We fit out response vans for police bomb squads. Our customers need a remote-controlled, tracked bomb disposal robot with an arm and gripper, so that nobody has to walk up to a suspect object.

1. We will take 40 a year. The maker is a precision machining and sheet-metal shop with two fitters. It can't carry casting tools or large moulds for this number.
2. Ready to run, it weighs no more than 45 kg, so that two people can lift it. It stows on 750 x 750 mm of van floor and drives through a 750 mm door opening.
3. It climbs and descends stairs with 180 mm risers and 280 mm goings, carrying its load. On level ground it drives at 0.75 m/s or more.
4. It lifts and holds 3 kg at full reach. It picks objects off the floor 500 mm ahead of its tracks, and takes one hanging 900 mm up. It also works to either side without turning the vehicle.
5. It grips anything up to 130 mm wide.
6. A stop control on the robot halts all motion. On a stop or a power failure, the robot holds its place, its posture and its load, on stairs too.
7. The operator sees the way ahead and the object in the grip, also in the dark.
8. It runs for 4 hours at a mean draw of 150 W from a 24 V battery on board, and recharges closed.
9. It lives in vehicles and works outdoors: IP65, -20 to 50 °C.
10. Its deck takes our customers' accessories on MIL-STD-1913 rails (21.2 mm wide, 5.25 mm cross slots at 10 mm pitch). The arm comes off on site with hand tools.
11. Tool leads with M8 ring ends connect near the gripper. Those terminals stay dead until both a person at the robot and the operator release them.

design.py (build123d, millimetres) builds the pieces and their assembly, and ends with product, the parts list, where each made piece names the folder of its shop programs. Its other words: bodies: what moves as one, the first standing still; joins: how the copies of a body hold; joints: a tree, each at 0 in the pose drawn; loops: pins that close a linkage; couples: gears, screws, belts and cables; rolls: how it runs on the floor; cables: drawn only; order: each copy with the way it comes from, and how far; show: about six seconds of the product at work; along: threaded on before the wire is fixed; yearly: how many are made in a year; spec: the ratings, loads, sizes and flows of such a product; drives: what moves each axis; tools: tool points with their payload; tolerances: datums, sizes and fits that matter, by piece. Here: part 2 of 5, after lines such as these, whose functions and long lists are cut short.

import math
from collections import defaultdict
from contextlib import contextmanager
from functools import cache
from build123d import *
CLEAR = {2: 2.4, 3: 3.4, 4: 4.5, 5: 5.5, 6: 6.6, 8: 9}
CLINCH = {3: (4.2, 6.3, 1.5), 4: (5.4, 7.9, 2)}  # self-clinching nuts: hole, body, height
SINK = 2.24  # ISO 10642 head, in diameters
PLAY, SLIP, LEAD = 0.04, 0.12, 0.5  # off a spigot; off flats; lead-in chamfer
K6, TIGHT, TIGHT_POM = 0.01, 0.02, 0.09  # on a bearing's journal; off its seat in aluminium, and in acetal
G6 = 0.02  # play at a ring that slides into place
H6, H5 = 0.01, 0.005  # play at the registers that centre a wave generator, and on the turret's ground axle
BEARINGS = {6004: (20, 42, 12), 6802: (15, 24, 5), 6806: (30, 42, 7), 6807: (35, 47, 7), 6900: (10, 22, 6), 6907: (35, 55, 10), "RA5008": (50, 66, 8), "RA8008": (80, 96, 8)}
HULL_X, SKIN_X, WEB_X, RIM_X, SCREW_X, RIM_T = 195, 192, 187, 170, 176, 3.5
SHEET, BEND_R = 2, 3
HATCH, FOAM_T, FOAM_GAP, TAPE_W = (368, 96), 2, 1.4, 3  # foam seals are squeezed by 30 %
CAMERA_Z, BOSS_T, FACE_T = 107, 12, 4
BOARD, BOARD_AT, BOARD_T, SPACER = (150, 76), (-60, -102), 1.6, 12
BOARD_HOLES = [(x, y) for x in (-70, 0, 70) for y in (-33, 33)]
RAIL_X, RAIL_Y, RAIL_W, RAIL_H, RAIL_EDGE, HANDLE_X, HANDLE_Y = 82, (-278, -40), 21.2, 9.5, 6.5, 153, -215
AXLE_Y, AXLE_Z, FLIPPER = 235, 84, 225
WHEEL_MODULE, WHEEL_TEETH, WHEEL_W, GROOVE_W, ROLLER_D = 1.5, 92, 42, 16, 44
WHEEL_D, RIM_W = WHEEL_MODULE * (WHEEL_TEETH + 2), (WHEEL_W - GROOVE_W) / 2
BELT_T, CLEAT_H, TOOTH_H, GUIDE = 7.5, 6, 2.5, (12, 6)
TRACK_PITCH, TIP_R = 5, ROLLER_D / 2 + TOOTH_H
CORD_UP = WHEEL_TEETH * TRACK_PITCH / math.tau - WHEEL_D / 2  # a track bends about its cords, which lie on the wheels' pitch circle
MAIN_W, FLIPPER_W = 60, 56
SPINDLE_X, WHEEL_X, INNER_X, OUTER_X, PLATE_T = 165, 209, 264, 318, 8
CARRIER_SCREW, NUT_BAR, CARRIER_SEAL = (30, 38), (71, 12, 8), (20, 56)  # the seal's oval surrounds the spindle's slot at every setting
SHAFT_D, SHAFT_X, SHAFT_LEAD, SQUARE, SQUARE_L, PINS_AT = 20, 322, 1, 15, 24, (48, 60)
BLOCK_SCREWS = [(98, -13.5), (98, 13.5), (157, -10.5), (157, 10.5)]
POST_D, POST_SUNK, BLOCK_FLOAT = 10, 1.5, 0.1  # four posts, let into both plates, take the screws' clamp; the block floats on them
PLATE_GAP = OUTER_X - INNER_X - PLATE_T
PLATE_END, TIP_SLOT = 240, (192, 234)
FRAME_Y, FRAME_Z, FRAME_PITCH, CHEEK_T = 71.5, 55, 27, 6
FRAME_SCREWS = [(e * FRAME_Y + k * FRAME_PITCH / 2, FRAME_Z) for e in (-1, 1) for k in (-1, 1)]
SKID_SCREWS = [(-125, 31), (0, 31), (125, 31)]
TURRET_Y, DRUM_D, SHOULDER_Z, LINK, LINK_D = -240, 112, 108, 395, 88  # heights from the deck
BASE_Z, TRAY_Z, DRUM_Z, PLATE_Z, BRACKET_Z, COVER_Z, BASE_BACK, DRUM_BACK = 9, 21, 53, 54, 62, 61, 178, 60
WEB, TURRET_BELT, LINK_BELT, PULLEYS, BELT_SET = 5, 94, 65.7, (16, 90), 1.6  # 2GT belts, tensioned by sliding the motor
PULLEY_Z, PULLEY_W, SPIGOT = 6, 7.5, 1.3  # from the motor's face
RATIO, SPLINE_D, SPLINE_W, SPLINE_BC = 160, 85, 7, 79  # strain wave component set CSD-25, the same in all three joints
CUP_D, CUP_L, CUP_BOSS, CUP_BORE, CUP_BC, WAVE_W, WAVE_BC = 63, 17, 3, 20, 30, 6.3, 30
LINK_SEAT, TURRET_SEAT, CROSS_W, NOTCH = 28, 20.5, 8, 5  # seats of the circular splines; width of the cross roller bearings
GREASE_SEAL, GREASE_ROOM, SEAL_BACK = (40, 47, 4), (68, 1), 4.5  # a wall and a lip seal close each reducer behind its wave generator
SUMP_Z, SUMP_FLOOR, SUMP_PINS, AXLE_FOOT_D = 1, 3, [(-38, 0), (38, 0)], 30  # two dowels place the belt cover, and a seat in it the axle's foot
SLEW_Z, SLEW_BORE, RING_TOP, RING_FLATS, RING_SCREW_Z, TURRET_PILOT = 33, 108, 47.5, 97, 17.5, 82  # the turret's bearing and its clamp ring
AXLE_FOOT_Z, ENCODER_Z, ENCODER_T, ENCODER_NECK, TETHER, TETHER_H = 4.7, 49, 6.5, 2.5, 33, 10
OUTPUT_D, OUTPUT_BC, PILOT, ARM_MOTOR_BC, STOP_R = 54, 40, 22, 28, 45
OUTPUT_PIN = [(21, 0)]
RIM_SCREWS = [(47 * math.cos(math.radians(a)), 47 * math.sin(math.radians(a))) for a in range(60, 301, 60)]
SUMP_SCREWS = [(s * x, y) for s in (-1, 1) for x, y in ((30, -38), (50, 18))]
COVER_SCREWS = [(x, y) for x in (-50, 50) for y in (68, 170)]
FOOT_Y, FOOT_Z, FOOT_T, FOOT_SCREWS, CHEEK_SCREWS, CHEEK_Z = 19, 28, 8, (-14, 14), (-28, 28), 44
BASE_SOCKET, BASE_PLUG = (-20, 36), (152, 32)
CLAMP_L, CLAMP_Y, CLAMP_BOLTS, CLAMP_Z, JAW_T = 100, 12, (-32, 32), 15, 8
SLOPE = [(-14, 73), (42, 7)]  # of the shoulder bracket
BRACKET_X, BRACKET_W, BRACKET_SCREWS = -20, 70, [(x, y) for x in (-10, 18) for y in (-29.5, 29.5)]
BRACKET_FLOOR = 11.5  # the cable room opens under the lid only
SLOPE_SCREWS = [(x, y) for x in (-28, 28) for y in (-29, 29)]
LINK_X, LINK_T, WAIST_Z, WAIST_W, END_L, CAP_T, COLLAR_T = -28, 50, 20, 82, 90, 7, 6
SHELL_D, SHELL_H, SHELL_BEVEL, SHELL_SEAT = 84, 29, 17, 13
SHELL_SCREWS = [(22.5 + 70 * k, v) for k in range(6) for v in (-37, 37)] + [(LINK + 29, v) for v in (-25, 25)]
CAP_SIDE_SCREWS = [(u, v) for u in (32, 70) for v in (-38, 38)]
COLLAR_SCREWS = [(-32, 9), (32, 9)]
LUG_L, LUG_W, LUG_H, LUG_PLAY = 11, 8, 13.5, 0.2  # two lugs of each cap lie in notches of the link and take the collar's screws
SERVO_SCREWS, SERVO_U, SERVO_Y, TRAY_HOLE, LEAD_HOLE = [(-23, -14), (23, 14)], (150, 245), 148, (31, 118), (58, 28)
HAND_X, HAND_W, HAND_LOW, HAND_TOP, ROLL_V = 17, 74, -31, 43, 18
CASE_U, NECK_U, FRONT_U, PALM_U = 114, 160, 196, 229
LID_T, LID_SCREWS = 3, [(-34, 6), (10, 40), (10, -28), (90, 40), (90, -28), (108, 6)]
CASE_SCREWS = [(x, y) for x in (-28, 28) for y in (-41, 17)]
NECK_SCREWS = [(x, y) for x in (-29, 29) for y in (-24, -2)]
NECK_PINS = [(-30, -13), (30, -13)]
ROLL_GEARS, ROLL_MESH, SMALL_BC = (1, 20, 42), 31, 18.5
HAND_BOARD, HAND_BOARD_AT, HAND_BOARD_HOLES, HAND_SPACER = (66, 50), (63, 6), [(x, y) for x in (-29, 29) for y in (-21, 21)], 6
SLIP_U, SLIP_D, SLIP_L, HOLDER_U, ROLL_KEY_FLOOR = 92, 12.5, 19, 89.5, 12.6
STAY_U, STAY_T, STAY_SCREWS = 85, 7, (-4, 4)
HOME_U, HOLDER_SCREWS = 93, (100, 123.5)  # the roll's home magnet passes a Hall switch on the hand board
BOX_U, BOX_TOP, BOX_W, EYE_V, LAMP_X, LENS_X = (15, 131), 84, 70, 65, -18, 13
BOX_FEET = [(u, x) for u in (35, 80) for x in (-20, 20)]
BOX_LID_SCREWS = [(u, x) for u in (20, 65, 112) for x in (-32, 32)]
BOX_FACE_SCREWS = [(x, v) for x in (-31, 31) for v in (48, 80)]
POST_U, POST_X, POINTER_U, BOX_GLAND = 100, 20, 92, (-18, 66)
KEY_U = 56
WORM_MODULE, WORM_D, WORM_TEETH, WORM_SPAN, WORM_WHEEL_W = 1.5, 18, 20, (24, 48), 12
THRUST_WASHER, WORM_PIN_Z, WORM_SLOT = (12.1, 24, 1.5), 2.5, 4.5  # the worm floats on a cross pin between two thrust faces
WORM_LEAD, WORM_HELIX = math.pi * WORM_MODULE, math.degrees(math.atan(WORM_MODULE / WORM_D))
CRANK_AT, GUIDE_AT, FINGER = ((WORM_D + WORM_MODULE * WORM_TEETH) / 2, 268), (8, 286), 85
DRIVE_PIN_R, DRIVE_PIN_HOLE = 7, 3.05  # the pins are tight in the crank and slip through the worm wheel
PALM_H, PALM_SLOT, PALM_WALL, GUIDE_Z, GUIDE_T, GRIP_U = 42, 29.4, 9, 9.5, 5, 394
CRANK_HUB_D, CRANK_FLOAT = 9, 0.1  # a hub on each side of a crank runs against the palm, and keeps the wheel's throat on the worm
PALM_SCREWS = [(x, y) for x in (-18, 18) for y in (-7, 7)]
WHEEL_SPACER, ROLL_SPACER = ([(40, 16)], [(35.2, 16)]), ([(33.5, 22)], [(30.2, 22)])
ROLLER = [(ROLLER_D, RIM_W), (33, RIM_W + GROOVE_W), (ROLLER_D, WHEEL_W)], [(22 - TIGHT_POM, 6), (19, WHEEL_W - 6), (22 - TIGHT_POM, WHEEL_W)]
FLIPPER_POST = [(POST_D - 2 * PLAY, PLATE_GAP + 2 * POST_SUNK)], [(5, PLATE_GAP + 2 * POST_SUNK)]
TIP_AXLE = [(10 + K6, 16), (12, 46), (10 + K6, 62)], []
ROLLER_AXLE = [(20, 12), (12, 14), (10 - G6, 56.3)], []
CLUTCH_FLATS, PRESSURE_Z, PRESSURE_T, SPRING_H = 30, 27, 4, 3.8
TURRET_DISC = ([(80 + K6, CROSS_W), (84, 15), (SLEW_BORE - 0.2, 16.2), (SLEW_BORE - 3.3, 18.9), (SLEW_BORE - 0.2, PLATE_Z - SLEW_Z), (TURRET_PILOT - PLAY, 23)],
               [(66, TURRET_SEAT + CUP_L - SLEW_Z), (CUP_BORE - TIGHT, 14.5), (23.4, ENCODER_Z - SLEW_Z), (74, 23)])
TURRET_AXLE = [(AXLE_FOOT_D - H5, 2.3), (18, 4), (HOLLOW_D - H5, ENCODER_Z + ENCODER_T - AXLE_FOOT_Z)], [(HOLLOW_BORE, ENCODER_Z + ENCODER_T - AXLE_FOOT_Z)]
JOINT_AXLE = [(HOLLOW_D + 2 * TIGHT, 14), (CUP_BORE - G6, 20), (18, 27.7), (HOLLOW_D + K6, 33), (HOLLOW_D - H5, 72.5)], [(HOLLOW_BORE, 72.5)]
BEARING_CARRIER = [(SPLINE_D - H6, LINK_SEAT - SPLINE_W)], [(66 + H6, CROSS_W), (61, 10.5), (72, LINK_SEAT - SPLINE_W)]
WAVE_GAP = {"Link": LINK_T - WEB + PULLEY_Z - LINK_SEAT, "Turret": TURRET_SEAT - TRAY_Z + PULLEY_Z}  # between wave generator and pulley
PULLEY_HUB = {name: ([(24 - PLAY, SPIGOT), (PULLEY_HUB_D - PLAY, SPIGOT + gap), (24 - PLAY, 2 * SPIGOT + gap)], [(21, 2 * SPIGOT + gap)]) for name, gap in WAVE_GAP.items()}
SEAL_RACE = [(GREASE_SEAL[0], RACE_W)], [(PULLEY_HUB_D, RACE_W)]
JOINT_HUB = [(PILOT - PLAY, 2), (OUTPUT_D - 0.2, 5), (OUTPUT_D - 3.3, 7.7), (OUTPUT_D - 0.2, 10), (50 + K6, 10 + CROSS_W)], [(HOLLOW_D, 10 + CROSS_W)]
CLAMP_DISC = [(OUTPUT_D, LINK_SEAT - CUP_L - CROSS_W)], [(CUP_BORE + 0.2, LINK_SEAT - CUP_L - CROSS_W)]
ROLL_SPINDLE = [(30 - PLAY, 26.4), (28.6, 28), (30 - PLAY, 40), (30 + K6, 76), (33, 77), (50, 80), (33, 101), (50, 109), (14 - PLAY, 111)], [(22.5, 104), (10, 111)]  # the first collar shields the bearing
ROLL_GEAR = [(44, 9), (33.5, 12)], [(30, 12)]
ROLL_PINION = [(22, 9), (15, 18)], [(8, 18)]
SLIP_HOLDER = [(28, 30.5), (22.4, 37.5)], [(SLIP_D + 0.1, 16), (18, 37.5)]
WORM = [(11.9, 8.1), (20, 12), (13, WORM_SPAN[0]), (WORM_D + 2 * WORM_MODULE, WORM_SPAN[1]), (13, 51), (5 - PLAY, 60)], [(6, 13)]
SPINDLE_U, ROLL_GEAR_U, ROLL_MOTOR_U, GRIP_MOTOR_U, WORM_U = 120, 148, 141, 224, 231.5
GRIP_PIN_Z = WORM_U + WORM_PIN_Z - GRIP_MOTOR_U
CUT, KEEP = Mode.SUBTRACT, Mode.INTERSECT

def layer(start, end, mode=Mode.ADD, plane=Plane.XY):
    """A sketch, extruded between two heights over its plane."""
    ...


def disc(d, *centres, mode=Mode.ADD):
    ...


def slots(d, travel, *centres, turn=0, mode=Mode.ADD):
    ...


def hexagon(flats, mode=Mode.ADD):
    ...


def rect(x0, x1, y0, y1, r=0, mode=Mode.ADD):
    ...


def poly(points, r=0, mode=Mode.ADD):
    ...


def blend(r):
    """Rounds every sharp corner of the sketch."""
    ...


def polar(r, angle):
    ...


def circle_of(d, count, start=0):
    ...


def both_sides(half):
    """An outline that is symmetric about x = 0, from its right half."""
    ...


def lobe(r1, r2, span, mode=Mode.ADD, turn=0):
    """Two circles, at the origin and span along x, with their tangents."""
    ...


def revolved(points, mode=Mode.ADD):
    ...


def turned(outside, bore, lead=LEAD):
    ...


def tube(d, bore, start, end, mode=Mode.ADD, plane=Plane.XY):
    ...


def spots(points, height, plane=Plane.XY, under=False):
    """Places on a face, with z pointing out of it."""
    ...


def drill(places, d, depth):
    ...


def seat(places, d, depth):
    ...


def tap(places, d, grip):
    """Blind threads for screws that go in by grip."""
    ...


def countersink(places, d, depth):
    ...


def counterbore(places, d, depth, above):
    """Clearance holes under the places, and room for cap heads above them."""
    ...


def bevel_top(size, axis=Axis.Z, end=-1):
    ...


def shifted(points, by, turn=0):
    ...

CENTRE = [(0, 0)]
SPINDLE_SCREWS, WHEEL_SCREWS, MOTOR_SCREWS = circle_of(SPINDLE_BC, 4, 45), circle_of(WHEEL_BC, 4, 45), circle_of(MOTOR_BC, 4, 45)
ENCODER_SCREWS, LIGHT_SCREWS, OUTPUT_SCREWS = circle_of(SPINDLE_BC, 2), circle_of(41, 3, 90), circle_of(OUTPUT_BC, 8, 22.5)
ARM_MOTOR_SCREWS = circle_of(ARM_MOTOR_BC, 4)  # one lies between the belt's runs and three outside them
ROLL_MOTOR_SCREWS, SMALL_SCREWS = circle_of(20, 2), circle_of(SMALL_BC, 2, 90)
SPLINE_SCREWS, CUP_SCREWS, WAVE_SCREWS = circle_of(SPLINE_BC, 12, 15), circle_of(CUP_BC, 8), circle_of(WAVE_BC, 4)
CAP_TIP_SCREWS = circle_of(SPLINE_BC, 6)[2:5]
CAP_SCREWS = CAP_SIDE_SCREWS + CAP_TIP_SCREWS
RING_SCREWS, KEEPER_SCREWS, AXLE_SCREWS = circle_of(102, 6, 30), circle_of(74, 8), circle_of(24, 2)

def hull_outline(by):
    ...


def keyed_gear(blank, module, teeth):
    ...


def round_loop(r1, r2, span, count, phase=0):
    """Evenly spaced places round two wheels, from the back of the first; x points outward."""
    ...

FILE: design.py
def make_track(r2, span, width, teeth, cleats, phase):
    """A cleated toothed belt as it lies on its wheels. Its guide is a row of lugs, which close up on the tip wheel without meeting."""
    r1 = WHEEL_D / 2

    def row(up, count, phase, root, tip):
        (x0, y0), (x1, y1) = sorted((root, tip))
        one = Face(Wire.make_polygon([(x0, -y0), (x1, -y1), (x1, y1), (x0, y0)]))
        add([Pos(*at) * Rot(0, 0, angle) * one for at, angle in round_loop(r1 + up, r2 + up, span, count, phase)])

    with BuildPart() as p:
        with layer(-width / 2, width / 2):
            lobe(r1 + BELT_T, r2 + BELT_T, span)
            lobe(r1, r2, span, CUT)
            row(BELT_T, cleats, phase, (-1, 3), (CLEAT_H, 1.7))
        with layer(-GUIDE[0] / 2, GUIDE[0] / 2):
            row(CORD_UP, teeth // 2, 0, (1 - CORD_UP, 4), (-CORD_UP - GUIDE[1], 3))
        for s in (-1, 1):
            with layer(s * (GUIDE[0] / 2 + 1), s * width / 2):
                row(CORD_UP, teeth, 0, (0.5 - CORD_UP, 1.7), (-CORD_UP - TOOTH_H, 0.6))
    return p.part


TRACKS = {"Main track": (WHEEL_D / 2, 2 * AXLE_Y, MAIN_W, 280, 36, 0), "Flipper track": (TIP_R, FLIPPER, FLIPPER_W, 155, 21, 0.5)}


def flipper_plate(bevelled):
    with layer(0, PLATE_T):
        lobe(30, 16.5, 200)
        slots(40, 15, (PLATE_END - 27, 0))
        blend(30)
    bevel_top(1, end=bevelled)
    with layer(0, PLATE_T, CUT):
        rect(PLATE_END, PLATE_END + 5, -20, 20)
        with Locations((sum(TIP_SLOT) / 2, 0)):
            SlotOverall(TIP_SLOT[1] - TIP_SLOT[0], 10.1)
    with layer(*((0, 5) if bevelled else (PLATE_T - 5, PLATE_T)), CUT):  # pockets toward the block
        poly([(34, -23), (90, -20), (90, 20), (34, 23)], 6.5)
        poly([(106, -19), (149, -16), (149, 16), (106, 19)], 6.5)
    drill(spots([(0, PLATE_T / 2)], PLATE_END, Plane.YZ), CLEAR[4], 12)
    drill(spots(BLOCK_SCREWS, 0 if bevelled else PLATE_T, under=bool(bevelled)), POST_D, POST_SUNK)


SOCKET_Z = [SHAFT_X - OUTER_X - z for z in (SQUARE_L - 0.5, 2, 0)]  # mouth, end of the square, floor of the chip room


def make_outer_flipper_plate():
    mouth, broached, floor = SOCKET_Z
    with BuildPart() as p:
        flipper_plate(-1)
        tube(32, 0, mouth, 0)  # boss for the shaft's square
        seat(spots(CENTRE, mouth, under=True), SQUARE + 0.5, floor - mouth)
        with layer(mouth, broached, CUT):
            Rectangle(SQUARE, SQUARE)
        with layer(PLATE_T - 0.8, PLATE_T, CUT):
            slots(7, 22, (177, 0), turn=90)
        with layer(PLATE_T - 3, PLATE_T, CUT):
            disc(9, (-30, 0))
        countersink(spots(CENTRE, PLATE_T), 5, PLATE_T)
        counterbore(spots(BLOCK_SCREWS, 3.5), 4, 3.5, PLATE_T - 3.5)
        drill(spots([(25, 0)], PLATE_T), 3.4, PLATE_T)
    return p.part


def make_inner_flipper_plate():
    with BuildPart() as p:
        flipper_plate(0)
        seat(spots(CENTRE, PLATE_T), 47 - TIGHT, 7)  # 6807
        drill(spots(CENTRE, PLATE_T), 44, PLATE_T)
        drill(spots(BLOCK_SCREWS, PLATE_T), 4, PLATE_T)
    return p.part


def make_flipper_block():
    """The track's guide slides on its edges, between staggered lugs."""
    width, lug = PLATE_GAP - 2 * BLOCK_FLOAT, 2.8
    flank = (width - GUIDE[0]) / 2 - 0.5

    def outline(*stations):
        edge = [(x, 47 - 0.21 * (x - 88) + rise) for x, rise in stations]
        poly(edge + [(x, -y) for x, y in reversed(edge)], 6)

    with BuildPart() as p:
        with layer(0, flank):
            outline((88, lug), (110, lug), (126, 0), (168, 0))
        with layer(flank, width - flank):
            outline((88, 0), (168, 0))
        with layer(width - flank, width):
            outline((88, 0), (130, 0), (146, lug), (168, lug))
        with layer(0, width, CUT):
            poly([(105.5, -38), (149.5, -28), (149.5, 28), (105.5, 38)], 8.5)
            disc(POST_D + 0.2, *BLOCK_SCREWS)
    return p.part


def make_flipper_post():
    with BuildPart() as p:
        turned(*FLIPPER_POST, 0.3)
    return p.part


def make_roller():
    with BuildPart() as p:
        turned(*ROLLER)
    return p.part


def make_tip_axle():
    with BuildPart() as p:
        turned(*TIP_AXLE)
        drill(spots([(0, PLATE_T / 2), (0, OUTER_X - INNER_X + PLATE_T / 2)], 6, Plane.YZ), 4, 12)
        drill(spots(CENTRE, 0, under=True) + spots(CENTRE, TIP_AXLE[0][-1][1]), 2.5, 1)
    return p.part


def make_roller_axle():
    with BuildPart() as p:
        turned(*ROLLER_AXLE)
        tap(spots(CENTRE, 0, under=True) + spots(CENTRE, ROLLER_AXLE[0][-1][1]), 6, 10.5)
    return p.part


def make_frame_cheek():
    with BuildPart() as p:
        with layer(0, CHEEK_T):
            poly(both_sides([(150, 24), (150, 38), (104, 38), (96, 72), (47, 72), (39, 38)]))
            fillet([v for v in vertices() if abs(v.X) < 110], 14)
            fillet([v for v in vertices() if abs(v.X) > 149], 3)
            disc(CLEAR[6], *FRAME_SCREWS, mode=CUT)
            disc(CLEAR[4], *SKID_SCREWS, mode=CUT)
    return p.part


def frame_spacer(length):
    with BuildPart() as p:
        with layer(0, length):
            SlotCenterToCenter(FRAME_PITCH, 24)
            disc(CLEAR[6], *circle_of(FRAME_PITCH, 2), mode=CUT)
            disc(13, mode=CUT)
    return p.part


def make_frame_block():
    return frame_spacer(WHEEL_W - 2 * CHEEK_T)


def make_frame_spacer():
    return frame_spacer(WHEEL_X - HULL_X)


def make_skid_rail():
    land = AXLE_Z - WHEEL_D / 2
    sole = land + TOOTH_H + 0.7  # it bears on the track's guide, clear of the teeth
    with BuildPart() as p:
        with layer(0, WHEEL_W):
            poly(both_sides([(146, sole), (158, sole + 5), (158, 24)]))
        with layer(CHEEK_T, WHEEL_W - CHEEK_T):
            poly(both_sides([(150, 20), (150, 24), (140, 24), (140, 37)]))
            fillet([v for v in vertices() if abs(v.X) < 141], 6.4)
            disc(CLEAR[4], *SKID_SCREWS, mode=CUT)
        with layer(RIM_W + 1, WHEEL_W - RIM_W - 1, CUT):
            rect(-160, 160, 0, land + GUIDE[1] + 0.2)
    return p.part


# ================================================================ turret
def make_rail_clamp():
    with BuildPart() as p:
        with layer(RAIL_H, FOOT_Z):
            Rectangle(RAIL_W - 5, CLAMP_L)
        with layer(FOOT_Z - 6, FOOT_Z):  # heels: the strips rock on them and close on the rail
            Rectangle(RAIL_W - 4, CLAMP_L)
        with layer(RAIL_H - 2.7, RAIL_H):  # lug for a cross slot of the MIL-STD-1913 rail
            Rectangle(RAIL_W - 5, 5)
        drill(spots([(y, CLAMP_Z) for y in CLAMP_BOLTS], RAIL_W / 2, Plane.YZ), CLEAR[5], RAIL_W)
        tap(spots([(0, y - CLAMP_Y) for y in FOOT_SCREWS], FOOT_Z), 5, 8)
    return p.part


def make_clamp_strip():
    with BuildPart() as p:
        with layer(0, JAW_T):
            rect(-CLAMP_L / 2, CLAMP_L / 2, 2, FOOT_Z - 2, 2)
        with layer(JAW_T - 2, JAW_T, CUT):
            rect(-24, 24, 9, 18, 3.5)
        with layer(-CLAMP_L, CLAMP_L, CUT, Plane.YZ):  # vee for the edge of a MIL-STD-1913 rail
            poly([(RAIL_EDGE - 2.3, 0), (RAIL_EDGE - 0.1, 2.2), (RAIL_EDGE + 0.1, 2.2), (RAIL_EDGE + 2.3, 0)])
        drill(spots([(x, CLAMP_Z) for x in CLAMP_BOLTS], JAW_T), CLEAR[5], JAW_T)
    return p.part


def make_base_bracket():
    x0, top = DRUM_D / 2, FOOT_Z + FOOT_T
    with BuildPart() as p:
        with layer(FOOT_Z, DRUM_Z):
            rect(x0, x0 + 5, -42, 42)
            rect(x0, x0 + 10, -2.5, 2.5)
            fillet(vertices().sort_by_distance((x0 + 5, 0))[:2], 2.5)
        with layer(FOOT_Z, top):
            poly([(x0, -42), (x0 + 12, -42), (92, -32), (92, 32), (x0 + 12, 42), (x0, 42)])
        with layer(-2.5, 2.5, plane=Plane.XZ):
            poly([(x0 + 5, top), (x0 + 10 + DRUM_Z - top, top), (x0 + 10, DRUM_Z), (x0 + 5, DRUM_Z)])
        with layer(88, 92, CUT, Plane.YZ):
            disc(11, (-22, FOOT_Z), (22, FOOT_Z))
        countersink(spots([(y, CHEEK_Z) for y in CHEEK_SCREWS], x0 + 5, Plane.YZ), 5, 5)
        drill(spots([(RAIL_X, y) for y in FOOT_SCREWS], top), CLEAR[5], FOOT_T)
    return p.part


def base_outline(back):
    disc(DRUM_D)
    rect(-DRUM_D / 2, DRUM_D / 2, 0, back)


def motor_holes(motor, height, under, turn=0):
    """Through a web: slots along the belt for the motor's pilot and face screws."""
    inward = 1 if under else -1
    with layer(height, height + inward * WEB, CUT):
        slots(18, BELT_SET, motor, turn=turn)
        slots(CLEAR[3], BELT_SET, *shifted(ARM_MOTOR_SCREWS, motor), turn=turn)
    with layer(height, height + inward * 2, CUT):
        disc(37, motor)


def grease_room(place, wall):
    """Under a circular spline's seat: room for grease, and the lip seal's seat in the wall behind it."""
    drill([place], *GREASE_ROOM)
    seat([place * Pos(0, 0, -GREASE_ROOM[1])], GREASE_SEAL[1], SEAL_BACK - GREASE_ROOM[1])
    drill([place], GREASE_SEAL[1] - 2, wall)


def make_turret_base():
    ledge, ceiling = SLEW_Z + CROSS_W, TRAY_Z - WEB
    with BuildPart() as p:
        with layer(BASE_Z, TRAY_Z):
            base_outline(BASE_BACK)
        with layer(BASE_Z, DRUM_Z):
            base_outline(DRUM_BACK)
            poly(both_sides([(DRUM_D / 2, 0), (DRUM_D / 2, -23), polar(DRUM_D / 2, -45)]))
        with layer(BASE_Z, ceiling - 0.5, CUT):  # inside
            lobe(31, 8, TURRET_BELT, turn=90)
            rect(-14, 14, 30, 42.5, 3, CUT)  # takes two of the circular spline's screws, between the belt's runs
        with layer(BASE_Z, ceiling, CUT):
            rect(-45, 45, 64, 173, 8.5)
            rect(-52, 52, 75, 163, 6.5)
        seat(spots(CENTRE, DRUM_Z), SLEW_BORE, DRUM_Z - RING_TOP)
        with layer(ledge, RING_TOP, CUT):
            disc(SLEW_BORE - 0.4)
            Rectangle(RING_FLATS + 1, DRUM_D, mode=KEEP)
            blend(8.5)
        drill(spots(CENTRE, ledge), 96 + H6, CROSS_W)  # RA8008; its own chamfer leads it in
        tube(91, 0, TURRET_SEAT + SPLINE_W, SLEW_Z, CUT)
        seat(spots(CENTRE, TURRET_SEAT + SPLINE_W), SPLINE_D, SPLINE_W)
        grease_room(Pos(0, 0, TURRET_SEAT), TURRET_SEAT - BASE_Z)
        drill(spots(SUMP_PINS, TURRET_SEAT), 4, TURRET_SEAT - BASE_Z)
        with layer(BASE_Z, 38, CUT):
            for s in (-1, 1):
                poly([(s * 53, 28), (s * 53, 57), (s * 22, 57)], 6.5)
        with layer(BASE_Z, TURRET_SEAT + 4, CUT):
            for start, end in ((172, 198), (244, 258), (282, 296), (342, 368)):
                SlotArc(Edge.make_three_point_arc(*[polar(49, a) for a in (start, (start + end) / 2, end)]), 8)
        motor_holes((0, TURRET_BELT), ceiling, True, 90)
        drill(spots([TRAY_HOLE], TRAY_Z), 14, WEB)
        tap(spots(SPLINE_SCREWS, TURRET_SEAT), 3, 7)
        counterbore(spots(RING_SCREWS, RING_SCREW_Z, under=True), 3, ledge - RING_SCREW_Z, RING_SCREW_Z - BASE_Z)
        tap(spots(SUMP_SCREWS, BASE_Z, under=True), 3, 6)
        drill(spots(COVER_SCREWS, TRAY_Z), CLEAR[3], TRAY_Z - BASE_Z)
        drill(spots(shifted(SERVO_SCREWS, (0, SERVO_Y)), TRAY_Z), 3, WEB)
        for s in (-1, 1):
            front, rear = spots([(FOOT_Y + y, CHEEK_Z) for y in CHEEK_SCREWS], s * DRUM_D / 2, Plane.YZ, s < 0)
            drill([front], 5, (DRUM_D - RING_FLATS) / 2)
            tap([rear], 5, 7)
    return p.part


def make_belt_cover():
    with BuildPart() as p:
        with layer(SUMP_Z, BASE_Z):
            base_outline(BASE_BACK)
        bevel_top(1)
        with layer(SUMP_FLOOR, BASE_Z, CUT):  # inside
            disc(66)
            rect(-33, 33, 0, 40)
            rect(-44, 44, 8, 172, 8.5)
        tube(AXLE_FOOT_D + 6, 0, SUMP_FLOOR, AXLE_FOOT_Z + 2)
        drill(spots(CENTRE, AXLE_FOOT_Z + 2), AXLE_FOOT_D, 2)
        with layer(SUMP_Z + 1, BASE_Z, CUT):  # leads the cables under the axle's foot
            rect(-7.5, 7.5, -6.5, 60, 3.5)
        drill(spots(SUMP_PINS, BASE_Z), 4 + G6, 5.5)
        countersink(spots(AXLE_SCREWS, SUMP_Z, under=True), 3, AXLE_FOOT_Z - SUMP_Z)
        counterbore(spots(SUMP_SCREWS + COVER_SCREWS, 5, under=True), 3, BASE_Z - 5, 5 - SUMP_Z)
    return p.part


def make_motor_cover():
    half = DRUM_D / 2
    with BuildPart() as p:
        with layer(TRAY_Z, COVER_Z):
            rect(-half, half, DRUM_BACK + 0.3, BASE_BACK, 3)
        with layer(-BASE_BACK, -DRUM_BACK, CUT, Plane.XZ):
            for s in (-1, 1):
                poly([(s * half, COVER_Z - 11), (s * half, COVER_Z), (s * (half - 11), COVER_Z)])
        with layer(TRAY_Z, COVER_Z - 13, CUT):
            poly(both_sides([(44, 64), (44, 75), (52, 75), (52, 163), (44, 163), (44, 174)]), 3.9)
        with layer(TRAY_Z, COVER_Z - 2, CUT):
            rect(-42, 42, 66, 172, 8.5)
        tap(spots(COVER_SCREWS, TRAY_Z, under=True), 3, 9.5)
        drill(spots([BASE_SOCKET], -BASE_BACK, Plane.XZ, True), 12, 4)
        drill(spots([BASE_PLUG], -half, Plane.YZ, True), 12, 4)
    return p.part


def make_arm_rest():
    with BuildPart() as p:
        with layer(0, 2):
            RectangleRounded(86, 104, 4)
    return p.part

def make_turret_disc():
    top = PLATE_Z - SLEW_Z
    with BuildPart() as p:
        turned(*TURRET_DISC)
        drill(spots(CUP_SCREWS, ENCODER_Z - SLEW_Z), 5, ENCODER_Z - TURRET_SEAT - CUP_L)
        tap(spots(KEEPER_SCREWS, 0, under=True), 3, 6)
        tap(spots([(0, TETHER)], ENCODER_Z - SLEW_Z), 3, 5)
        drill(spots(RIM_SCREWS, top), 4, 6)
        drill(spots([(0, -STOP_R)], top), 5.05, 6)
    return p.part


def make_turret_clamp_ring():  # holds the bearing's outer ring down, and ends the stop pin's way
    height = RING_TOP - SLEW_Z - CROSS_W
    with BuildPart() as p:
        with layer(0, height):
            disc(SLEW_BORE - 0.8)
            Rectangle(RING_FLATS, DRUM_D, mode=KEEP)
            blend(9)
            disc(85, mode=CUT)
        tube(91, 0, 0, 0.5, CUT)
        with layer(height - 4, height, CUT):
            SlotArc(Edge.make_three_point_arc(polar(STOP_R - 0.5, 117), polar(STOP_R - 0.5, 270), polar(STOP_R - 0.5, 63)), 7)
            Rectangle(DRUM_D, 32)
        drill(spots(RING_SCREWS, height), 3, height)
    return p.part


def make_turret_keeper():  # holds the bearing's inner ring on the disc
    with BuildPart() as p:
        tube(84, 65, 0, 2)
        countersink(spots(KEEPER_SCREWS, 2), 3, 2)
    return p.part


def make_turret_axle():  # stands still: it carries the wave generator and one half of the encoder
    with BuildPart() as p:
        turned(*TURRET_AXLE, 0.3)
        drill(spots(AXLE_SCREWS, 0, under=True), 3, TURRET_AXLE[0][0][1])
    return p.part


def pulley_hub(name):
    with BuildPart() as p:
        turned(*PULLEY_HUB[name], 0.3)
        drill(spots(WAVE_SCREWS, SPIGOT, under=True), CLEAR[3], WAVE_GAP[name])
    return p.part


def make_seal_race():  # the grease seal's lip runs on it
    with BuildPart() as p:
        turned(*SEAL_RACE)
    return p.part


def make_turret_pulley_hub():
    return pulley_hub("Turret")


def make_link_pulley_hub():
    return pulley_hub("Link")


def make_turret_plate():
    t = BRACKET_Z - PLATE_Z
    with BuildPart() as p:
        tube(DRUM_D, 26, 0, t)
        bevel_top(2)
        with layer(4, t, CUT):
            for x, y in RIM_SCREWS:
                SlotCenterPoint((1.2 * x, 1.2 * y), (x, y), 8.5)
        drill(spots(RIM_SCREWS, t), CLEAR[4], t)
        seat(spots(CENTRE, 0, under=True), TURRET_PILOT, 2.5)
        countersink(spots(BRACKET_SCREWS, 2.5, under=True), 5, t)
    return p.part


def slope_plane():
    (x0, z0), (x1, z1) = SLOPE
    return Plane(((x0 + x1) / 2, 0, (z0 + z1) / 2), (x1 - x0, 0, z1 - z0), (z0 - z1, 0, x1 - x0))


def make_shoulder_bracket():
    half, axis = BRACKET_W / 2, [(0, SHOULDER_Z - BRACKET_Z)]
    with BuildPart() as p:
        with layer(-half, half, plane=Plane.XZ):
            poly([(BRACKET_X, 0), (BRACKET_X, SLOPE[0][1]), *SLOPE, (SLOPE[1][0], 0)])
        for s in (-1, 1):
            with layer(s * (half - 1.5), s * half, CUT, Plane.XZ):
                poly([(-9, 8), (33, 8), (-9, 57)], 3.5)
        with layer(BRACKET_X + 9, 50, CUT, Plane.YZ):  # cable room
            rect(-25, 25, BRACKET_FLOOR, 100, 8.5)
        drill(spots(axis, BRACKET_X, Plane.YZ, True), 16, 9)
        seat(spots(axis, BRACKET_X, Plane.YZ, True), PILOT, 2.5)
        counterbore(spots(shifted(OUTPUT_SCREWS, axis[0]), BRACKET_X + 5, Plane.YZ), 5, 5, 4)
        drill(spots(shifted(OUTPUT_PIN, axis[0]), BRACKET_X, Plane.YZ, True), 4 + PLAY, 9)
        seat(spots([(3, 0)], 0, under=True), 26, BRACKET_FLOOR)
        tap(spots(BRACKET_SCREWS, 0, under=True), 5, 10.5)
        tap(spots(SLOPE_SCREWS, 0, slope_plane()), 3, 6)
    return p.part


def slope_cover(thickness):
    with BuildPart() as p:
        with layer(0, thickness):
            RectangleRounded(84, BRACKET_W - 2, 3)
            disc(CLEAR[3], *SLOPE_SCREWS, mode=CUT)
    return p.part


def make_bracket_lid():
    return slope_cover(SHEET)


def make_bracket_gasket():
    return slope_cover(FOAM_T)


# ================================================================ link: x from shoulder to wrist, z toward the cover
LINK_ENDS = (("shoulder", (0, 0), 0), ("wrist", (LINK, 0), 180))  # joint, axis, turn


def link_end(at=(0, 0), turn=0):
    disc(LINK_D, at)
    poly(shifted([(0, -LINK_D / 2), (END_L, -LINK_D / 2), (END_L, LINK_D / 2), (0, LINK_D / 2)], at, turn))


def collar_plane(at, turn):
    return Plane(Pos(*at) * Rot(0, 0, turn) * Plane.YZ.offset(END_L).location)


def cap_lugs(play=0, at=(0, 0), turn=0):
    slots(LUG_W + 2 * play, 2 * LUG_L - LUG_W, *shifted([(END_L, v) for v, _ in COLLAR_SCREWS], at, turn))


def make_link_body():
    with BuildPart() as p:
        with layer(0, LINK_T):
            for _, at, turn in LINK_ENDS:
                link_end(at, turn)
        with layer(WAIST_Z, LINK_T):
            rect(END_L, LINK - END_L, -WAIST_W / 2, WAIST_W / 2)
        with layer(LINK_T - 3, LINK_T):
            rect(END_L, LINK - END_L, -LINK_D / 2, LINK_D / 2)
        with layer(WAIST_Z + 6, LINK_T, CUT):  # inside
            rect(END_L + 8, LINK - END_L - 8, -37, 37)
            disc(10, *SHELL_SCREWS[4:8], mode=CUT)
            blend(4.5)
        with layer(WAIST_Z + 3, LINK_T, CUT):
            for u0, u1 in ((101, 121), (179, 216), (274, 294)):
                rect(u0, u1, -30, 30, 4.5)
        for _, at, turn in LINK_ENDS:
            motor, tether = shifted([(LINK_BELT, 0), (TETHER, 0)], at, turn)
            seat(spots([at], 0, under=True), SPLINE_D, LINK_SEAT)
            grease_room(spots([at], LINK_SEAT, under=True)[0], SEAL_BACK + 1)
            drill(spots([at], LINK_T), 50, LINK_T - LINK_SEAT - SEAL_BACK - 1)
            for start, depth in ((0, LINK_SEAT), (43.5, LINK_T - WEB)):
                with layer(0, depth, CUT):
                    poly(shifted([(start, -34), (74, -34), (88, -14), (88, 14), (74, 34), (start, 34)], at, turn), 8.5)
            motor_holes(motor, LINK_T, False)
            tap(spots([tether], LINK_T), 3, 5)
            tap(spots(shifted(SPLINE_SCREWS, at), LINK_SEAT, under=True), 3, 7)
            drill(spots(shifted([LEAD_HOLE], at, turn), LINK_T), 9, WEB)
            tap(spots(shifted(CAP_SIDE_SCREWS, at, turn), 0, under=True), 3, 6.5)
            with layer(0, LUG_H + LEAD, CUT):
                cap_lugs(LUG_PLAY, at, turn)
        tap(spots(SHELL_SCREWS, LINK_T), 3, 7)
        tap(spots([q for u in SERVO_U for q in shifted(SERVO_SCREWS, (u, 0))], WAIST_Z + 6), 3, 3)
    return p.part


def make_link_cover():
    r = SHELL_D / 2
    with BuildPart() as p:
        with layer(0, SHELL_H):
            lobe(r, r, LINK)
        bevel_top(SHELL_BEVEL)
        with layer(SHELL_H - 2, SHELL_H, CUT):
            rect(62, LINK - 62, -17, 17, 3.5)
        with layer(SHELL_H - 4, SHELL_H, CUT):
            for _, at, turn in LINK_ENDS:
                for s in (-1, 1):
                    poly(shifted([(-22, s * 26), (44, s * 18), (54, s * 36), (-22, s * 36)], at, turn), 3.5)
        with layer(0, 10, CUT):  # inside
            lobe(r - 3, r - 3, LINK)
            disc(11, *SHELL_SCREWS, mode=CUT)
            blend(3.5)
        with layer(0, 19.5, CUT):
            lobe(31, 31, LINK)
        with layer(0, 24.5, CUT):
            lobe(15, 15, LINK)
        counterbore(spots(SHELL_SCREWS, SHELL_SEAT), 3, SHELL_SEAT, SHELL_H - SHELL_SEAT)
    return p.part


def make_link_cap():
    with BuildPart() as p:
        with layer(0, CAP_T):
            link_end()
        bevel_top(2)
        tube(61, 0, 0, 0.5, CUT)  # it bears on the bearing's outer ring only
        seat(spots(CENTRE, 0.5, under=True), OUTPUT_D, CAP_T)
        with layer(3.5, CAP_T, CUT):
            for u, v in CAP_SCREWS:
                SlotCenterPoint((u if u > 0 else 1.2 * u, 1.2 * v), (u, v), 7)
        drill(spots(CAP_SCREWS, CAP_T), CLEAR[3], CAP_T)
        with layer(-LUG_H, 0):
            cap_lugs()
            Rectangle(2 * END_L, LINK_D, mode=KEEP)
        chamfer(edges().group_by(Axis.Z)[0], LEAD)
        tap(spots([(v, -z) for v, z in COLLAR_SCREWS], END_L, Plane.YZ), 3, 6)
    return p.part


def make_link_collar():
    with BuildPart() as p:
        with layer(0, COLLAR_T):
            rect(-LINK_D / 2 - 1, LINK_D / 2 + 1, -CAP_T + 1, LINK_T - 5, 1)
            rect(-WAIST_W / 2 - 0.2, WAIST_W / 2 + 0.2, WAIST_Z - 0.2, LINK_T, mode=CUT)
            disc(5, *[(s * (WAIST_W / 2 - 1.2), WAIST_Z + 1.2) for s in (-1, 1)], mode=CUT)
            disc(CLEAR[3], *COLLAR_SCREWS, mode=CUT)
    return p.part


def make_joint_hub():  # carries the inner ring of an RA5008
    with BuildPart() as p:
        turned(*JOINT_HUB)
        tap(spots(OUTPUT_SCREWS, 2, under=True), 5, 11)
        tap(spots(CUP_SCREWS, JOINT_HUB[0][-1][1]), 5, 10)
        drill(spots(OUTPUT_PIN, 2, under=True), 4, 7)
    return p.part


def make_clamp_disc():  # between hub and flexspline; its rim holds the inner ring
    with BuildPart() as p:
        turned(*CLAMP_DISC, 0.3)
        drill(spots(CUP_SCREWS, 0, under=True), CLEAR[5], CLAMP_DISC[0][0][1])
    return p.part


def make_joint_axle():  # turns with the hub: it carries the wave generator and one half of the encoder
    with BuildPart() as p:
        turned(*JOINT_AXLE)
    return p.part


def make_bearing_carrier():  # holds the outer ring of an RA5008; the circular spline's screws pass through it
    with BuildPart() as p:
        turned(*BEARING_CARRIER)
        with layer(0, NOTCH, CUT):
            for x, y in SPLINE_SCREWS:
                SlotCenterPoint((1.1 * x, 1.1 * y), (x, y), 6.5)
        drill(spots(SPLINE_SCREWS, 0, under=True), CLEAR[3], LINK_SEAT)
        tap(spots(CAP_TIP_SCREWS, 0, under=True), 3, 6.5)
    return p.part


# ================================================================ hand: x to the left, y up, z forward from the wrist axis
FLANK = Plane((0, 0, 0), (0, 0, 1), (-1, 0, 0))  # forward, up; its normal points at the link
PLAN = Plane((0, 0, 0), (0, 0, 1), (0, 1, 0))  # forward, left; its normal points up


def wrist_outline(wall=0, front=0):
    disc(HAND_TOP - HAND_LOW - 2 * wall, (0, (HAND_TOP + HAND_LOW) / 2))
    rect(0, CASE_U - front, HAND_LOW + wall, HAND_TOP - wall)


def make_wrist_housing():
    half = HAND_W / 2
    with BuildPart() as p:
        with layer(LID_T - half, half, plane=FLANK):
            wrist_outline()
        with layer(half - 1, half, CUT, FLANK):
            rect(0, CASE_U, HAND_LOW, HAND_TOP)
            disc(108, mode=CUT)
        with layer(half - 2, half, CUT, FLANK):
            rect(64, 106, -21, 34, 6.5)
        with layer(-half, half - 9, CUT, FLANK):  # inside
            wrist_outline(6, 13)
            blend(8.5)
        drill(spots(CENTRE, half, FLANK), 16, 9)
        seat(spots(CENTRE, half, FLANK), PILOT, 2.5)
        counterbore(spots(OUTPUT_SCREWS, half - 5, FLANK, True), 5, 5, 4)
        drill(spots(OUTPUT_PIN, half, FLANK), 4 + PLAY, 9)
        tap(spots(LID_SCREWS, LID_T - half, FLANK, True), 3, 5)
        tap(spots(shifted(HAND_BOARD_HOLES, HAND_BOARD_AT), half - 9, FLANK, True), 3, 4)
        tap(spots(shifted(CASE_SCREWS, (0, ROLL_V)), CASE_U), 4, 8)
        with layer(CASE_U - 22, CASE_U, CUT):
            disc(27, (0, ROLL_V - ROLL_MESH))
            disc(30, (0, ROLL_V))
        countersink(spots([(STAY_U, x) for x in STAY_SCREWS], HAND_TOP, PLAN), 3, 6)
        drill(spots(BOX_FEET, HAND_TOP, PLAN), 3, 6)
        drill([wrist_gland()], 8, 8)
    return p.part


def wrist_gland():
    return Pos(BOX_GLAND[0], (HAND_TOP + HAND_LOW) / 2, 0) * Rot(-120, 0, 0) * Pos(0, 0, (HAND_TOP - HAND_LOW) / 2)


def make_wrist_lid():
    with BuildPart() as p:
        with layer(0, LID_T):
            wrist_outline()
            disc(CLEAR[3], *LID_SCREWS, mode=CUT)
        with layer(0, 1.5, CUT):
            rect(58, 102, -22, 35, 6.5)
    return p.part


def make_roll_gear_case():
    half, low, top, length = HAND_W / 2, HAND_LOW - ROLL_V, HAND_TOP - ROLL_V, NECK_U - CASE_U
    wall = ROLL_MOTOR_U - CASE_U
    with BuildPart() as p:
        with layer(0, length):
            rect(-half, half, low, top, 2)
        with layer(8, length, CUT):
            for s in (-1, 1):
                poly([(s * half, top - 21), (s * half, top), (s * (half - 24), top)])
                rect(s * 22, s * 50, low - 20, low + 17, 5.5)
        with layer(wall + 5, length, CUT):  # inside
            disc(46)
            disc(29, (0, -ROLL_MESH))
        with layer(0, wall, CUT):
            rect(-19, 19, low + 3, top - 3, 8.5)
        drill(spots(CASE_SCREWS, 8), CLEAR[4], 8)
        drill(spots(CENTRE, length), 34, length)
        drill(spots([(0, -ROLL_MESH)], length), 12, length)
        countersink(spots(shifted(ROLL_MOTOR_SCREWS, (0, -ROLL_MESH)), wall + 5), 3, 5)
        tap(spots(NECK_SCREWS, length), 4, 8)
        drill(spots(NECK_PINS, length), 3, 8)
    return p.part


def make_roll_housing():
    half, low, top, length = HAND_W / 2, HAND_LOW - ROLL_V, HAND_TOP - ROLL_V, FRONT_U - NECK_U
    with BuildPart() as p:
        with layer(0, length):
            rect(-half, half, low, top, 2)
        with layer(12, length, CUT):
            for s in (-1, 1):
                poly([(s * half, top - 14), (s * half, top), (s * (half - 18), top)])
                rect(s * 22, s * 50, low - 20, low + 17, 5.5)
        with layer(0, length - 3, CUT):
            rect(-19, 19, low + 3, -23, 6.5)
        drill(spots(CENTRE, length), 39, length)
        seat(spots(CENTRE, length) + spots(CENTRE, 0, under=True), 42 + G6, 7)  # 6806
        counterbore(spots(NECK_SCREWS, 22), 4, 22, length - 22)
        drill(spots(NECK_PINS, 0, under=True), 3, 8)
    return p.part


def make_roll_spindle():
    front = PALM_U - SPINDLE_U
    with BuildPart() as p:
        turned(*ROLL_SPINDLE)
        drill(spots(PALM_SCREWS, front), 4, 8)
        counterbore(spots(SMALL_SCREWS, front - 2.2), 2, 2.8, 2.2)
        with layer(ROLL_KEY_FLOOR, 20, CUT, Plane.YZ), Locations((0, ROLL_GEAR_U - SPINDLE_U + 6)):
            SlotOverall(10, 4, rotation=90)
        drill(spots([(0, HOLDER_SCREWS[1] - SPINDLE_U)], 16, Plane.YZ), 3, 6)
    return p.part


def make_roll_spacer():
    with BuildPart() as p:
        turned(*ROLL_SPACER, 0.3)
    return p.part


def make_slip_ring_holder():  # the spindle's tail: the grip motor's plug and its slack lie in it
    with BuildPart() as p:
        turned(*SLIP_HOLDER)
        drill(spots([(0, HOLDER_SCREWS[0] - HOLDER_U)], 15, Plane.YZ), 3, 10)
        drill(spots([(0, HOME_U - HOLDER_U)], -14, Plane.YZ, True), 3.9, 4.2)
    return p.part


def make_slip_ring_stay():  # clips the slip ring's still end
    top = HAND_TOP - 6 - ROLL_V
    with BuildPart() as p:
        with layer(-STAY_T / 2, STAY_T / 2):
            rect(-8, 13, -4.5, top, 1)
            slots(4.3, 18, (-2, 0), mode=CUT)
            poly([(-9, -3.2), (-3, -2.15), (-3, 2.15), (-9, 3.2)], mode=CUT)
            disc(4.95, mode=CUT)
        tap(spots([(x, 0) for x in STAY_SCREWS], -top, Plane.XZ, True), 3, 6)
    return p.part


def make_roll_gear():
    return keyed_gear(ROLL_GEAR, ROLL_GEARS[0], ROLL_GEARS[2])


def make_roll_pinion():
    return keyed_gear(ROLL_PINION, *ROLL_GEARS[:2])


def make_camera_box():
    (back, front), half = BOX_U, BOX_W / 2
    with BuildPart() as p:
        with layer(HAND_TOP, BOX_TOP, plane=PLAN):
            rect(back, front, -half, half, 1)
        with layer(HAND_TOP + 3, BOX_TOP, CUT, PLAN):  # inside
            rect(back + 5, front - 5, 6 - half, half - 6, 6.5)
        drill(spots([(LAMP_X, EYE_V), (LENS_X, EYE_V)], front), 20.2, 24)
        tap(spots(BOX_FACE_SCREWS, front), 3, 4)
        tap(spots(BOX_LID_SCREWS, BOX_TOP, PLAN), 3, 6)
        drill(spots(BOX_FEET, HAND_TOP + 3, PLAN), CLEAR[3], 3)
        drill(spots([(POINTER_U, EYE_V), (POINTER_U - 14, EYE_V)], -half, FLANK, True), 3, 6)
        drill(spots([(POINTER_U + 12, EYE_V)], -half, FLANK, True), 4.5, 6)
        drill(spots([BOX_GLAND], back, under=True), 8, 5)
        drill(spots([(KEY_U, EYE_V)], -half, FLANK, True), 12.5, 6)
    return p.part


def make_camera_box_lid():
    with BuildPart() as p:
        with layer(0, 2):
            rect(*BOX_U, -BOX_W / 2 - 0.5, BOX_W / 2 + 0.5, 1.5)
            disc(CLEAR[3], *BOX_LID_SCREWS, mode=CUT)
            disc(8.2, (POST_U, -POST_X), (POST_U, POST_X), mode=CUT)
    return p.part


def make_camera_box_face():
    with BuildPart() as p:
        with layer(0, FACE_T):
            rect(-BOX_W / 2, BOX_W / 2, HAND_TOP + 0.5, BOX_TOP + 2, 2)
        bevel_top(1)
        drill(spots([(LAMP_X, EYE_V), (LENS_X, EYE_V)], FACE_T), 20.2, FACE_T)
        drill(spots([(LAMP_X, EYE_V), (LENS_X, EYE_V)], 2), 25, 2)
        drill(spots(BOX_FACE_SCREWS, FACE_T), CLEAR[3], FACE_T)
    return p.part


# ================================================================ gripper: x outward, y forward, z along the pivots
PALM_MOUNTS = [spots([(PALM_WALL / 2, 0)], s * 25, Plane.YZ, s < 0)[0] for s in (-1, 1)]  # take tools in place of the blanking screws


def make_palm():
    back, pivots = Plane.XZ, [(s * x, u - PALM_U) for x, u in (CRANK_AT, GUIDE_AT) for s in (-1, 1)]
    with BuildPart() as p:
        with layer(-PALM_H / 2, PALM_H / 2):
            poly(both_sides([(25, 0), (25, 11), (31, 30), (31, 46), (14, 66)]))
            fillet([v for v in vertices() if v.Y > 1], 8.5)
        with layer(-35, 35, CUT, Plane.YZ):
            rect(PALM_WALL, 90, -PALM_SLOT / 2, PALM_SLOT / 2)
        seat(spots(CENTRE, 0, back), 14, PALM_WALL)
        drill(spots(PALM_SCREWS, 0, back), CLEAR[4], PALM_WALL)
        drill(spots(pivots, PALM_H / 2), 5, PALM_H)
        tap(PALM_MOUNTS, 3, 6)
    return p.part


def make_worm():
    root, tip, flank = WORM_D / 2 - 1.25 * WORM_MODULE, WORM_D / 2 + WORM_MODULE + 0.2, math.tan(math.radians(20))
    low, high = (WORM_LEAD / 4 + (r - WORM_D / 2) * flank for r in (root, tip))
    gap = Face(Wire.make_polygon([(root, 0, -low), (tip, 0, -high), (tip, 0, high), (root, 0, low)]))
    groove = Solid.sweep(gap, Wire([Edge.make_helix(WORM_LEAD, WORM_LEAD, WORM_D / 2)]), is_frenet=True)
    with BuildPart() as p:
        turned(WORM[0], [])
        for k in range(-3, 3):
            add(groove.moved(Pos(0, 0, CRANK_AT[1] - WORM_U + k * WORM_LEAD)), mode=CUT)
        drill(spots(CENTRE, 0, under=True), *WORM[1][0])
        with layer(0, WORM_SLOT, CUT):
            Rectangle(WORM_D, 2.1)
    return p.part


def make_finger_crank():
    hub = PALM_SLOT / 2 - CRANK_FLOAT
    with BuildPart() as p:
        with layer(-9, 9):
            lobe(10.5, 5, 14, turn=90)
            lobe(5, 5, FINGER, turn=90)
            blend(6)
        with layer(-12, 12, KEEP, Plane.YZ):
            poly([(-12, -9), (25, -9), (30, -4), (FINGER + 8, -4), (FINGER + 8, 4), (30, 4), (25, 9), (-12, 9)])
            rect(-20, 18, -WORM_WHEEL_W / 2 - 0.05, WORM_WHEEL_W / 2 + 0.05, mode=CUT)
        with layer(3, 6, CUT, Plane.YZ):
            slots(3, 42, (50, 0))
        for s, end in ((1, -1), (-1, 0)):
            tube(CRANK_HUB_D, 0, s * 9, s * hub)
            bevel_top(LEAD, end=end)
        drill(spots([(0, 0), (0, FINGER)], hub), 5, 2 * hub)
        drill(spots(circle_of(2 * DRIVE_PIN_R, 2, 90), 9), 3, 18)
    return p.part


def make_guide_link():
    with BuildPart() as p:
        with layer(0, GUIDE_T):
            lobe(6, 6, FINGER, turn=90)
            poly([(0, 2), (24, 22), (24, 72), (0, FINGER)])
            blend(4)
            disc(5, (0, 0), (0, FINGER), mode=CUT)
    return p.part


JAW_PIN = (GUIDE_AT[0] - CRANK_AT[0], GUIDE_AT[1] - CRANK_AT[1])
PAD_T, PAD_X, PAD_Y, KNOB_Y = 3, 3 - CRANK_AT[0], 44, 39
JAW_X = PAD_X + 13


def make_jaw():
    with BuildPart() as p:
        with layer(-14, 14):
            poly([(6.5, -7), (6.5, 10), (JAW_X, 27), (JAW_X, 56), (JAW_X - 7, 61), (PAD_X, 61), (PAD_X, 12), (-5, -7)])
            fillet([v for v in vertices() if v.Y < 50], 5.5)
        for s in (-1, 1):
            with layer(s * (GUIDE_Z - 0.2), s * 14, CUT):
                rect(PAD_X, 10, -10, 26)
        with layer(PAD_X, 10, CUT, Plane.YZ):
            rect(-20, 9, -4.2, 4.2)
        drill(spots([(0, 0), JAW_PIN], 14), 5, 28)
        drill(spots([(KNOB_Y, 0)], JAW_X, Plane.YZ), 10, JAW_X - PAD_X)  # takes tools in place of the blanking screw
    return p.part


def make_jaw_pad():
    with BuildPart() as p:
        with layer(0, PAD_T):
            RectangleRounded(32, 26, 2)
        with layer(-16, 16, CUT, Plane.YZ):
            for y in range(-10, 11, 5):
                poly([(y - 1.5, PAD_T), (y, PAD_T - 1.5), (y + 1.5, PAD_T)])
    return p.part


def make_thrust_block():  # takes the worm's thrust as the jaws close; a washer on the palm takes it as they open
    with BuildPart() as p:
        with layer(0.2 - GUIDE_Z, GUIDE_Z - 0.2):
            rect(-12.5, 12.5, -3.4, 6, 2)
            disc(5, *circle_of(2 * GUIDE_AT[0], 2), mode=CUT)
        drill(spots(CENTRE, 4, Plane.XZ), 5, 10)
    return p.part


def pin_steps(grip):
    return [(8, 2), (5 - PLAY, 2.1 + grip), (3.2, 2.75 + grip), (5 - PLAY, 4.5 + grip)], []  # groove for DIN 6799 3.2


PALM_PIN, GUIDE_PIN, CRANK_PIN = pin_steps(PALM_H), pin_steps(2 * (GUIDE_Z + GUIDE_T)), ([(5 - PLAY, 2 * GUIDE_Z - 0.6)], [])


def make_palm_pin():
    with BuildPart() as p:
        turned(*PALM_PIN)
    return p.part


def make_guide_pin():
    with BuildPart() as p:
        turned(*GUIDE_PIN)
    return p.part


def make_crank_pin():
    with BuildPart() as p:
        turned(*CRANK_PIN)
    return p.part


# ================================================================ circuit boards
def bare_board(size, holes):
    with BuildPart() as p:
        with layer(0, BOARD_T):
            Rectangle(*size)
            disc(3.2, *holes, mode=CUT)
    return p.part


def make_power_board():
    return bare_board(BOARD, BOARD_HOLES)


def make_hand_board():
    return bare_board(HAND_BOARD, HAND_BOARD_HOLES)


# ================================================================ standard parts
HEADS = {"ISO4762": {2: 3.8, 3: 5.5, 4: 7, 5: 8.5, 6: 10}, "ISO7380": {3: 5.7, 4: 7.6, 5: 9.5, 6: 10.5, 8: 14, 10: 17.5}}


def make_screw(standard, d, length):
    r, tip = d / 2, 0.12 * d
    head = HEADS.get(standard, {}).get(d, 0) / 2
    top = {"ISO4762": [(r, 0), (head, 0), (head, 0.9 * d), (0.9 * head, d)],
           "ISO7380": [(r, 0), (head, 0), (head, 0.08 * d), (0.9 * head, 0.22 * d), (0.42 * head, 0.55 * d)],
           "ISO10642": [(r, r - SINK * r), (SINK * r, 0)], "ISO4026": [(r, 0)]}[standard]
    height = top[-1][1]
    with BuildPart() as p:
        revolved([(0, -length), (r - tip, -length), (r, tip - length), *top, (0, height)])
        with layer(height - 0.4 * d, height, CUT):
            hexagon((0.8 if standard == "ISO4762" else 0.6) * d)
    return p.part


def make_nut(d, flats, height, collar=0):
    with BuildPart() as p:
        with layer(0, height):
            hexagon(flats)
            disc(d, mode=CUT)
        if collar:
            tube(0.93 * flats, d, height, collar)
    return p.part


def make_clinch_nut(d):
    shank, body, height = CLINCH[d]
    with BuildPart() as p:
        tube(shank, d, -0.9, 0)
        tube(body, d, 0, height)
    return p.part


def make_disc_spring():  # DIN 2093 B 71, 4.5 high when free: 3.8 kN as fitted; the nut is set by the slip torque
    with BuildPart() as p:
        revolved([(34.5, 0), (35.5, 0), (35.5, 2.5), (19, SPRING_H), (18, SPRING_H), (18, SPRING_H - 2.5)])
    return p.part


def make_sealing_tape():
    with BuildPart() as p:
        with layer(-TAPE_W / 2, TAPE_W / 2, plane=Plane.YZ):
            poly(hull_outline(SHEET + FOAM_GAP - FOAM_T), 3.2 + FOAM_T)
            poly(hull_outline(SHEET + FOAM_GAP), 3.2, CUT)
    return p.part


def make_seam_seal():
    """A foam strip of D section, stuck by its flat back to one sheet and pressed by the next."""
    with BuildPart() as p:
        with layer(-RIM_X, RIM_X, plane=Plane.YZ):
            rect(-3, 3, 0, 6)
            fillet([v for v in vertices() if v.Y > 1], 2)
    return p.part


def make_ring(bore, outside, width):
    with BuildPart() as p:
        tube(outside, bore, 0, width)
    return p.part


def make_lip_seal(shaft, bore, width):  # its lip and rim as they are when free
    return make_ring(shaft - 0.4, bore + 0.2, width)


def make_bearing_ring(number, inner):
    bore, outside, width = BEARINGS[number]
    race = bore + 0.32 * (outside - bore)
    with BuildPart() as p:
        if inner:
            tube(race, bore, 0, width)
        else:
            tube(outside, outside - 0.3 * (outside - bore), 0, width)
            tube(outside, race + 0.1, 0.3, width - 0.3)
    return p.part


def make_circlip(groove, outside, width, gap):
    with BuildPart() as p:
        with layer(0, width):
            disc(outside)
            disc(groove, mode=CUT)
            rect(-outside, 0, -gap / 2, gap / 2, mode=CUT)
    return p.part


def make_key(length, width, height):
    with BuildPart() as p:
        with layer(0, height):
            SlotOverall(length, width, rotation=90)
    return p.part


def make_dowel(d, length):
    with BuildPart() as p:
        turned([(d + 0.01, length)], [], d / 10)  # m6
    return p.part


def make_coiled_pin(d, length):
    with BuildPart() as p:
        turned([(d + 0.08, length)], [(d / 2, length)], d / 15)
    return p.part


def make_o_ring(bore, cord):
    with BuildPart() as p:
        Torus((bore + cord) / 2, cord / 2)
    return p.part


def make_carrier_seal():
    span, width = CARRIER_SEAL
    with BuildPart() as p:
        with BuildSketch(mode=Mode.PRIVATE) as oval:
            SlotCenterToCenter(span, width)
        with BuildSketch(Plane(oval.wire() @ 0, z_dir=oval.wire() % 0)) as cord:
            disc(2)
        sweep(cord.sketch, oval.wire())
    return p.part


def make_gland(d):
    k = d / 12
    with BuildPart() as p:
        revolved([(k * r, k * z) for r, z in [(3.3, -8), (6, -8), (6, 5.5), (8.4, 5.5), (8.35, 16), (6, 22), (3.3, 22)]])
        with layer(0, 3.5 * k):
            hexagon(15 * k)
            disc(6.6 * k, mode=CUT)
    return p.part


def make_cable_bush(hole):
    with BuildPart() as p:
        revolved([(hole / 2 - 1, -WEB), (hole / 2 + 0.02, -WEB), (hole / 2 + 0.02, 0), (hole / 2 + 1, 0), (hole / 2 + 1, 1), (hole / 2, 1), (hole / 2 - 1, 0)])
    return p.part


def make_spacer(length, stud=0):
    with BuildPart() as p:
        with layer(0, length):
            hexagon(5.5)
        tube(3, 0, 1 if stud else 0, length, CUT)
        if stud:
            tube(3, 0, -stud, 0)
    return p.part

# ================================================================ bought units, inside the robot
MOTORS = {  # diameter, length, pilot, shaft, shaft length, face screws, their size, key (length, width, middle) or None for a flat or a cross pin
    "Track": (52, 150, 32, 12, 21.7, MOTOR_SCREWS, 5, (10, 4, 16.3)), "Flipper": (52, 160, 32, 12, 53, MOTOR_SCREWS, 5, (40, 4, 32)),
    "Shoulder": (42, 43, 18, 5, 13.5, ARM_MOTOR_SCREWS, 3, None), "Arm": (42, 36, 18, 5, 13.5, ARM_MOTOR_SCREWS, 3, None),  # flat motors of 29 and 22, and a brake of 14
    "Roll": (25, 86, 12, 8, 25, ROLL_MOTOR_SCREWS, 3, (16, 2, 16)), "Grip": (22, 96, 10, 6, 19, SMALL_SCREWS, 2, None)}
MOTOR_NAMES = {kind: f"{kind} motor" if kind in ("Shoulder", "Arm") else f"{kind} gearmotor" for kind in MOTORS}


def make_gearmotor(kind):
    d, length, pilot, shaft, _, screws, size, _ = MOTORS[kind]
    with BuildPart() as p:
        tube(d, 0, -0.45 * length, 0)
        tube(d - 2, 0, -0.85 * length, 0)
        tube(d - 6, 0, -length, 0)
        tube(pilot - PLAY, 0, 0, 2.8)
        tube(shaft + 0.1, 0, -14.1, 3, CUT)
        drill(spots(screws, 0), size, 2 * size + 1)
    return p.part


def make_motor_shaft(kind):
    _, _, _, d, length, _, _, key = MOTORS[kind]
    with BuildPart() as p:
        tube(d - 0.03, 0, -14, length)
        if key:
            with layer(d / 2 - 0.6 * key[1], d, CUT, Plane.YZ), Locations((0, key[2])):
                SlotOverall(*key[:2], rotation=90)
        elif kind == "Grip":
            drill(spots([(0, GRIP_PIN_Z)], d, Plane.YZ), 2 + PLAY, 2 * d)
        else:
            with layer(PULLEY_Z - 1, length, CUT):
                rect(d / 2 - 0.5, d, -d, d)
    return p.part


def make_circular_spline():
    with BuildPart() as p:
        turned([(SPLINE_D - G6, SPLINE_W)], [(CUP_D + 0.1, SPLINE_W)], 0.3)
        drill(spots(SPLINE_SCREWS, SPLINE_W), CLEAR[3], SPLINE_W)
    return p.part


def make_flexspline():
    with BuildPart() as p:
        tube(CUP_D, CUP_D - 1.8, 0, CUP_L - 1)
        tube(CUP_D, CUP_BORE, CUP_L - 1.6, CUP_L - 1)
        tube(40, CUP_BORE, CUP_L - CUP_BOSS, CUP_L)
        drill(spots(CUP_SCREWS, CUP_L), CLEAR[5], CUP_BOSS)
    return p.part


def make_wave_generator():
    with BuildPart() as p:
        tube(CUP_D - 1.9, 24 - K6, 0, WAVE_W)
        drill(spots(WAVE_SCREWS, WAVE_W), 3, WAVE_W)
    return p.part


def pulley_d(teeth):
    return 2 * teeth / math.pi - 0.51


def make_small_pulley():
    d, bore = pulley_d(PULLEYS[0]), MOTORS["Arm"][3]
    with BuildPart() as p:
        tube(d, 0, 0, PULLEY_W)
        for start in (-0.5, PULLEY_W - 0.3):
            tube(d + 4, 0, start, start + 0.8)
        with layer(-1, PULLEY_W + 1, CUT):
            disc(bore)
            rect(bore / 2 - 0.5, bore, -bore, bore, mode=CUT)
    return p.part
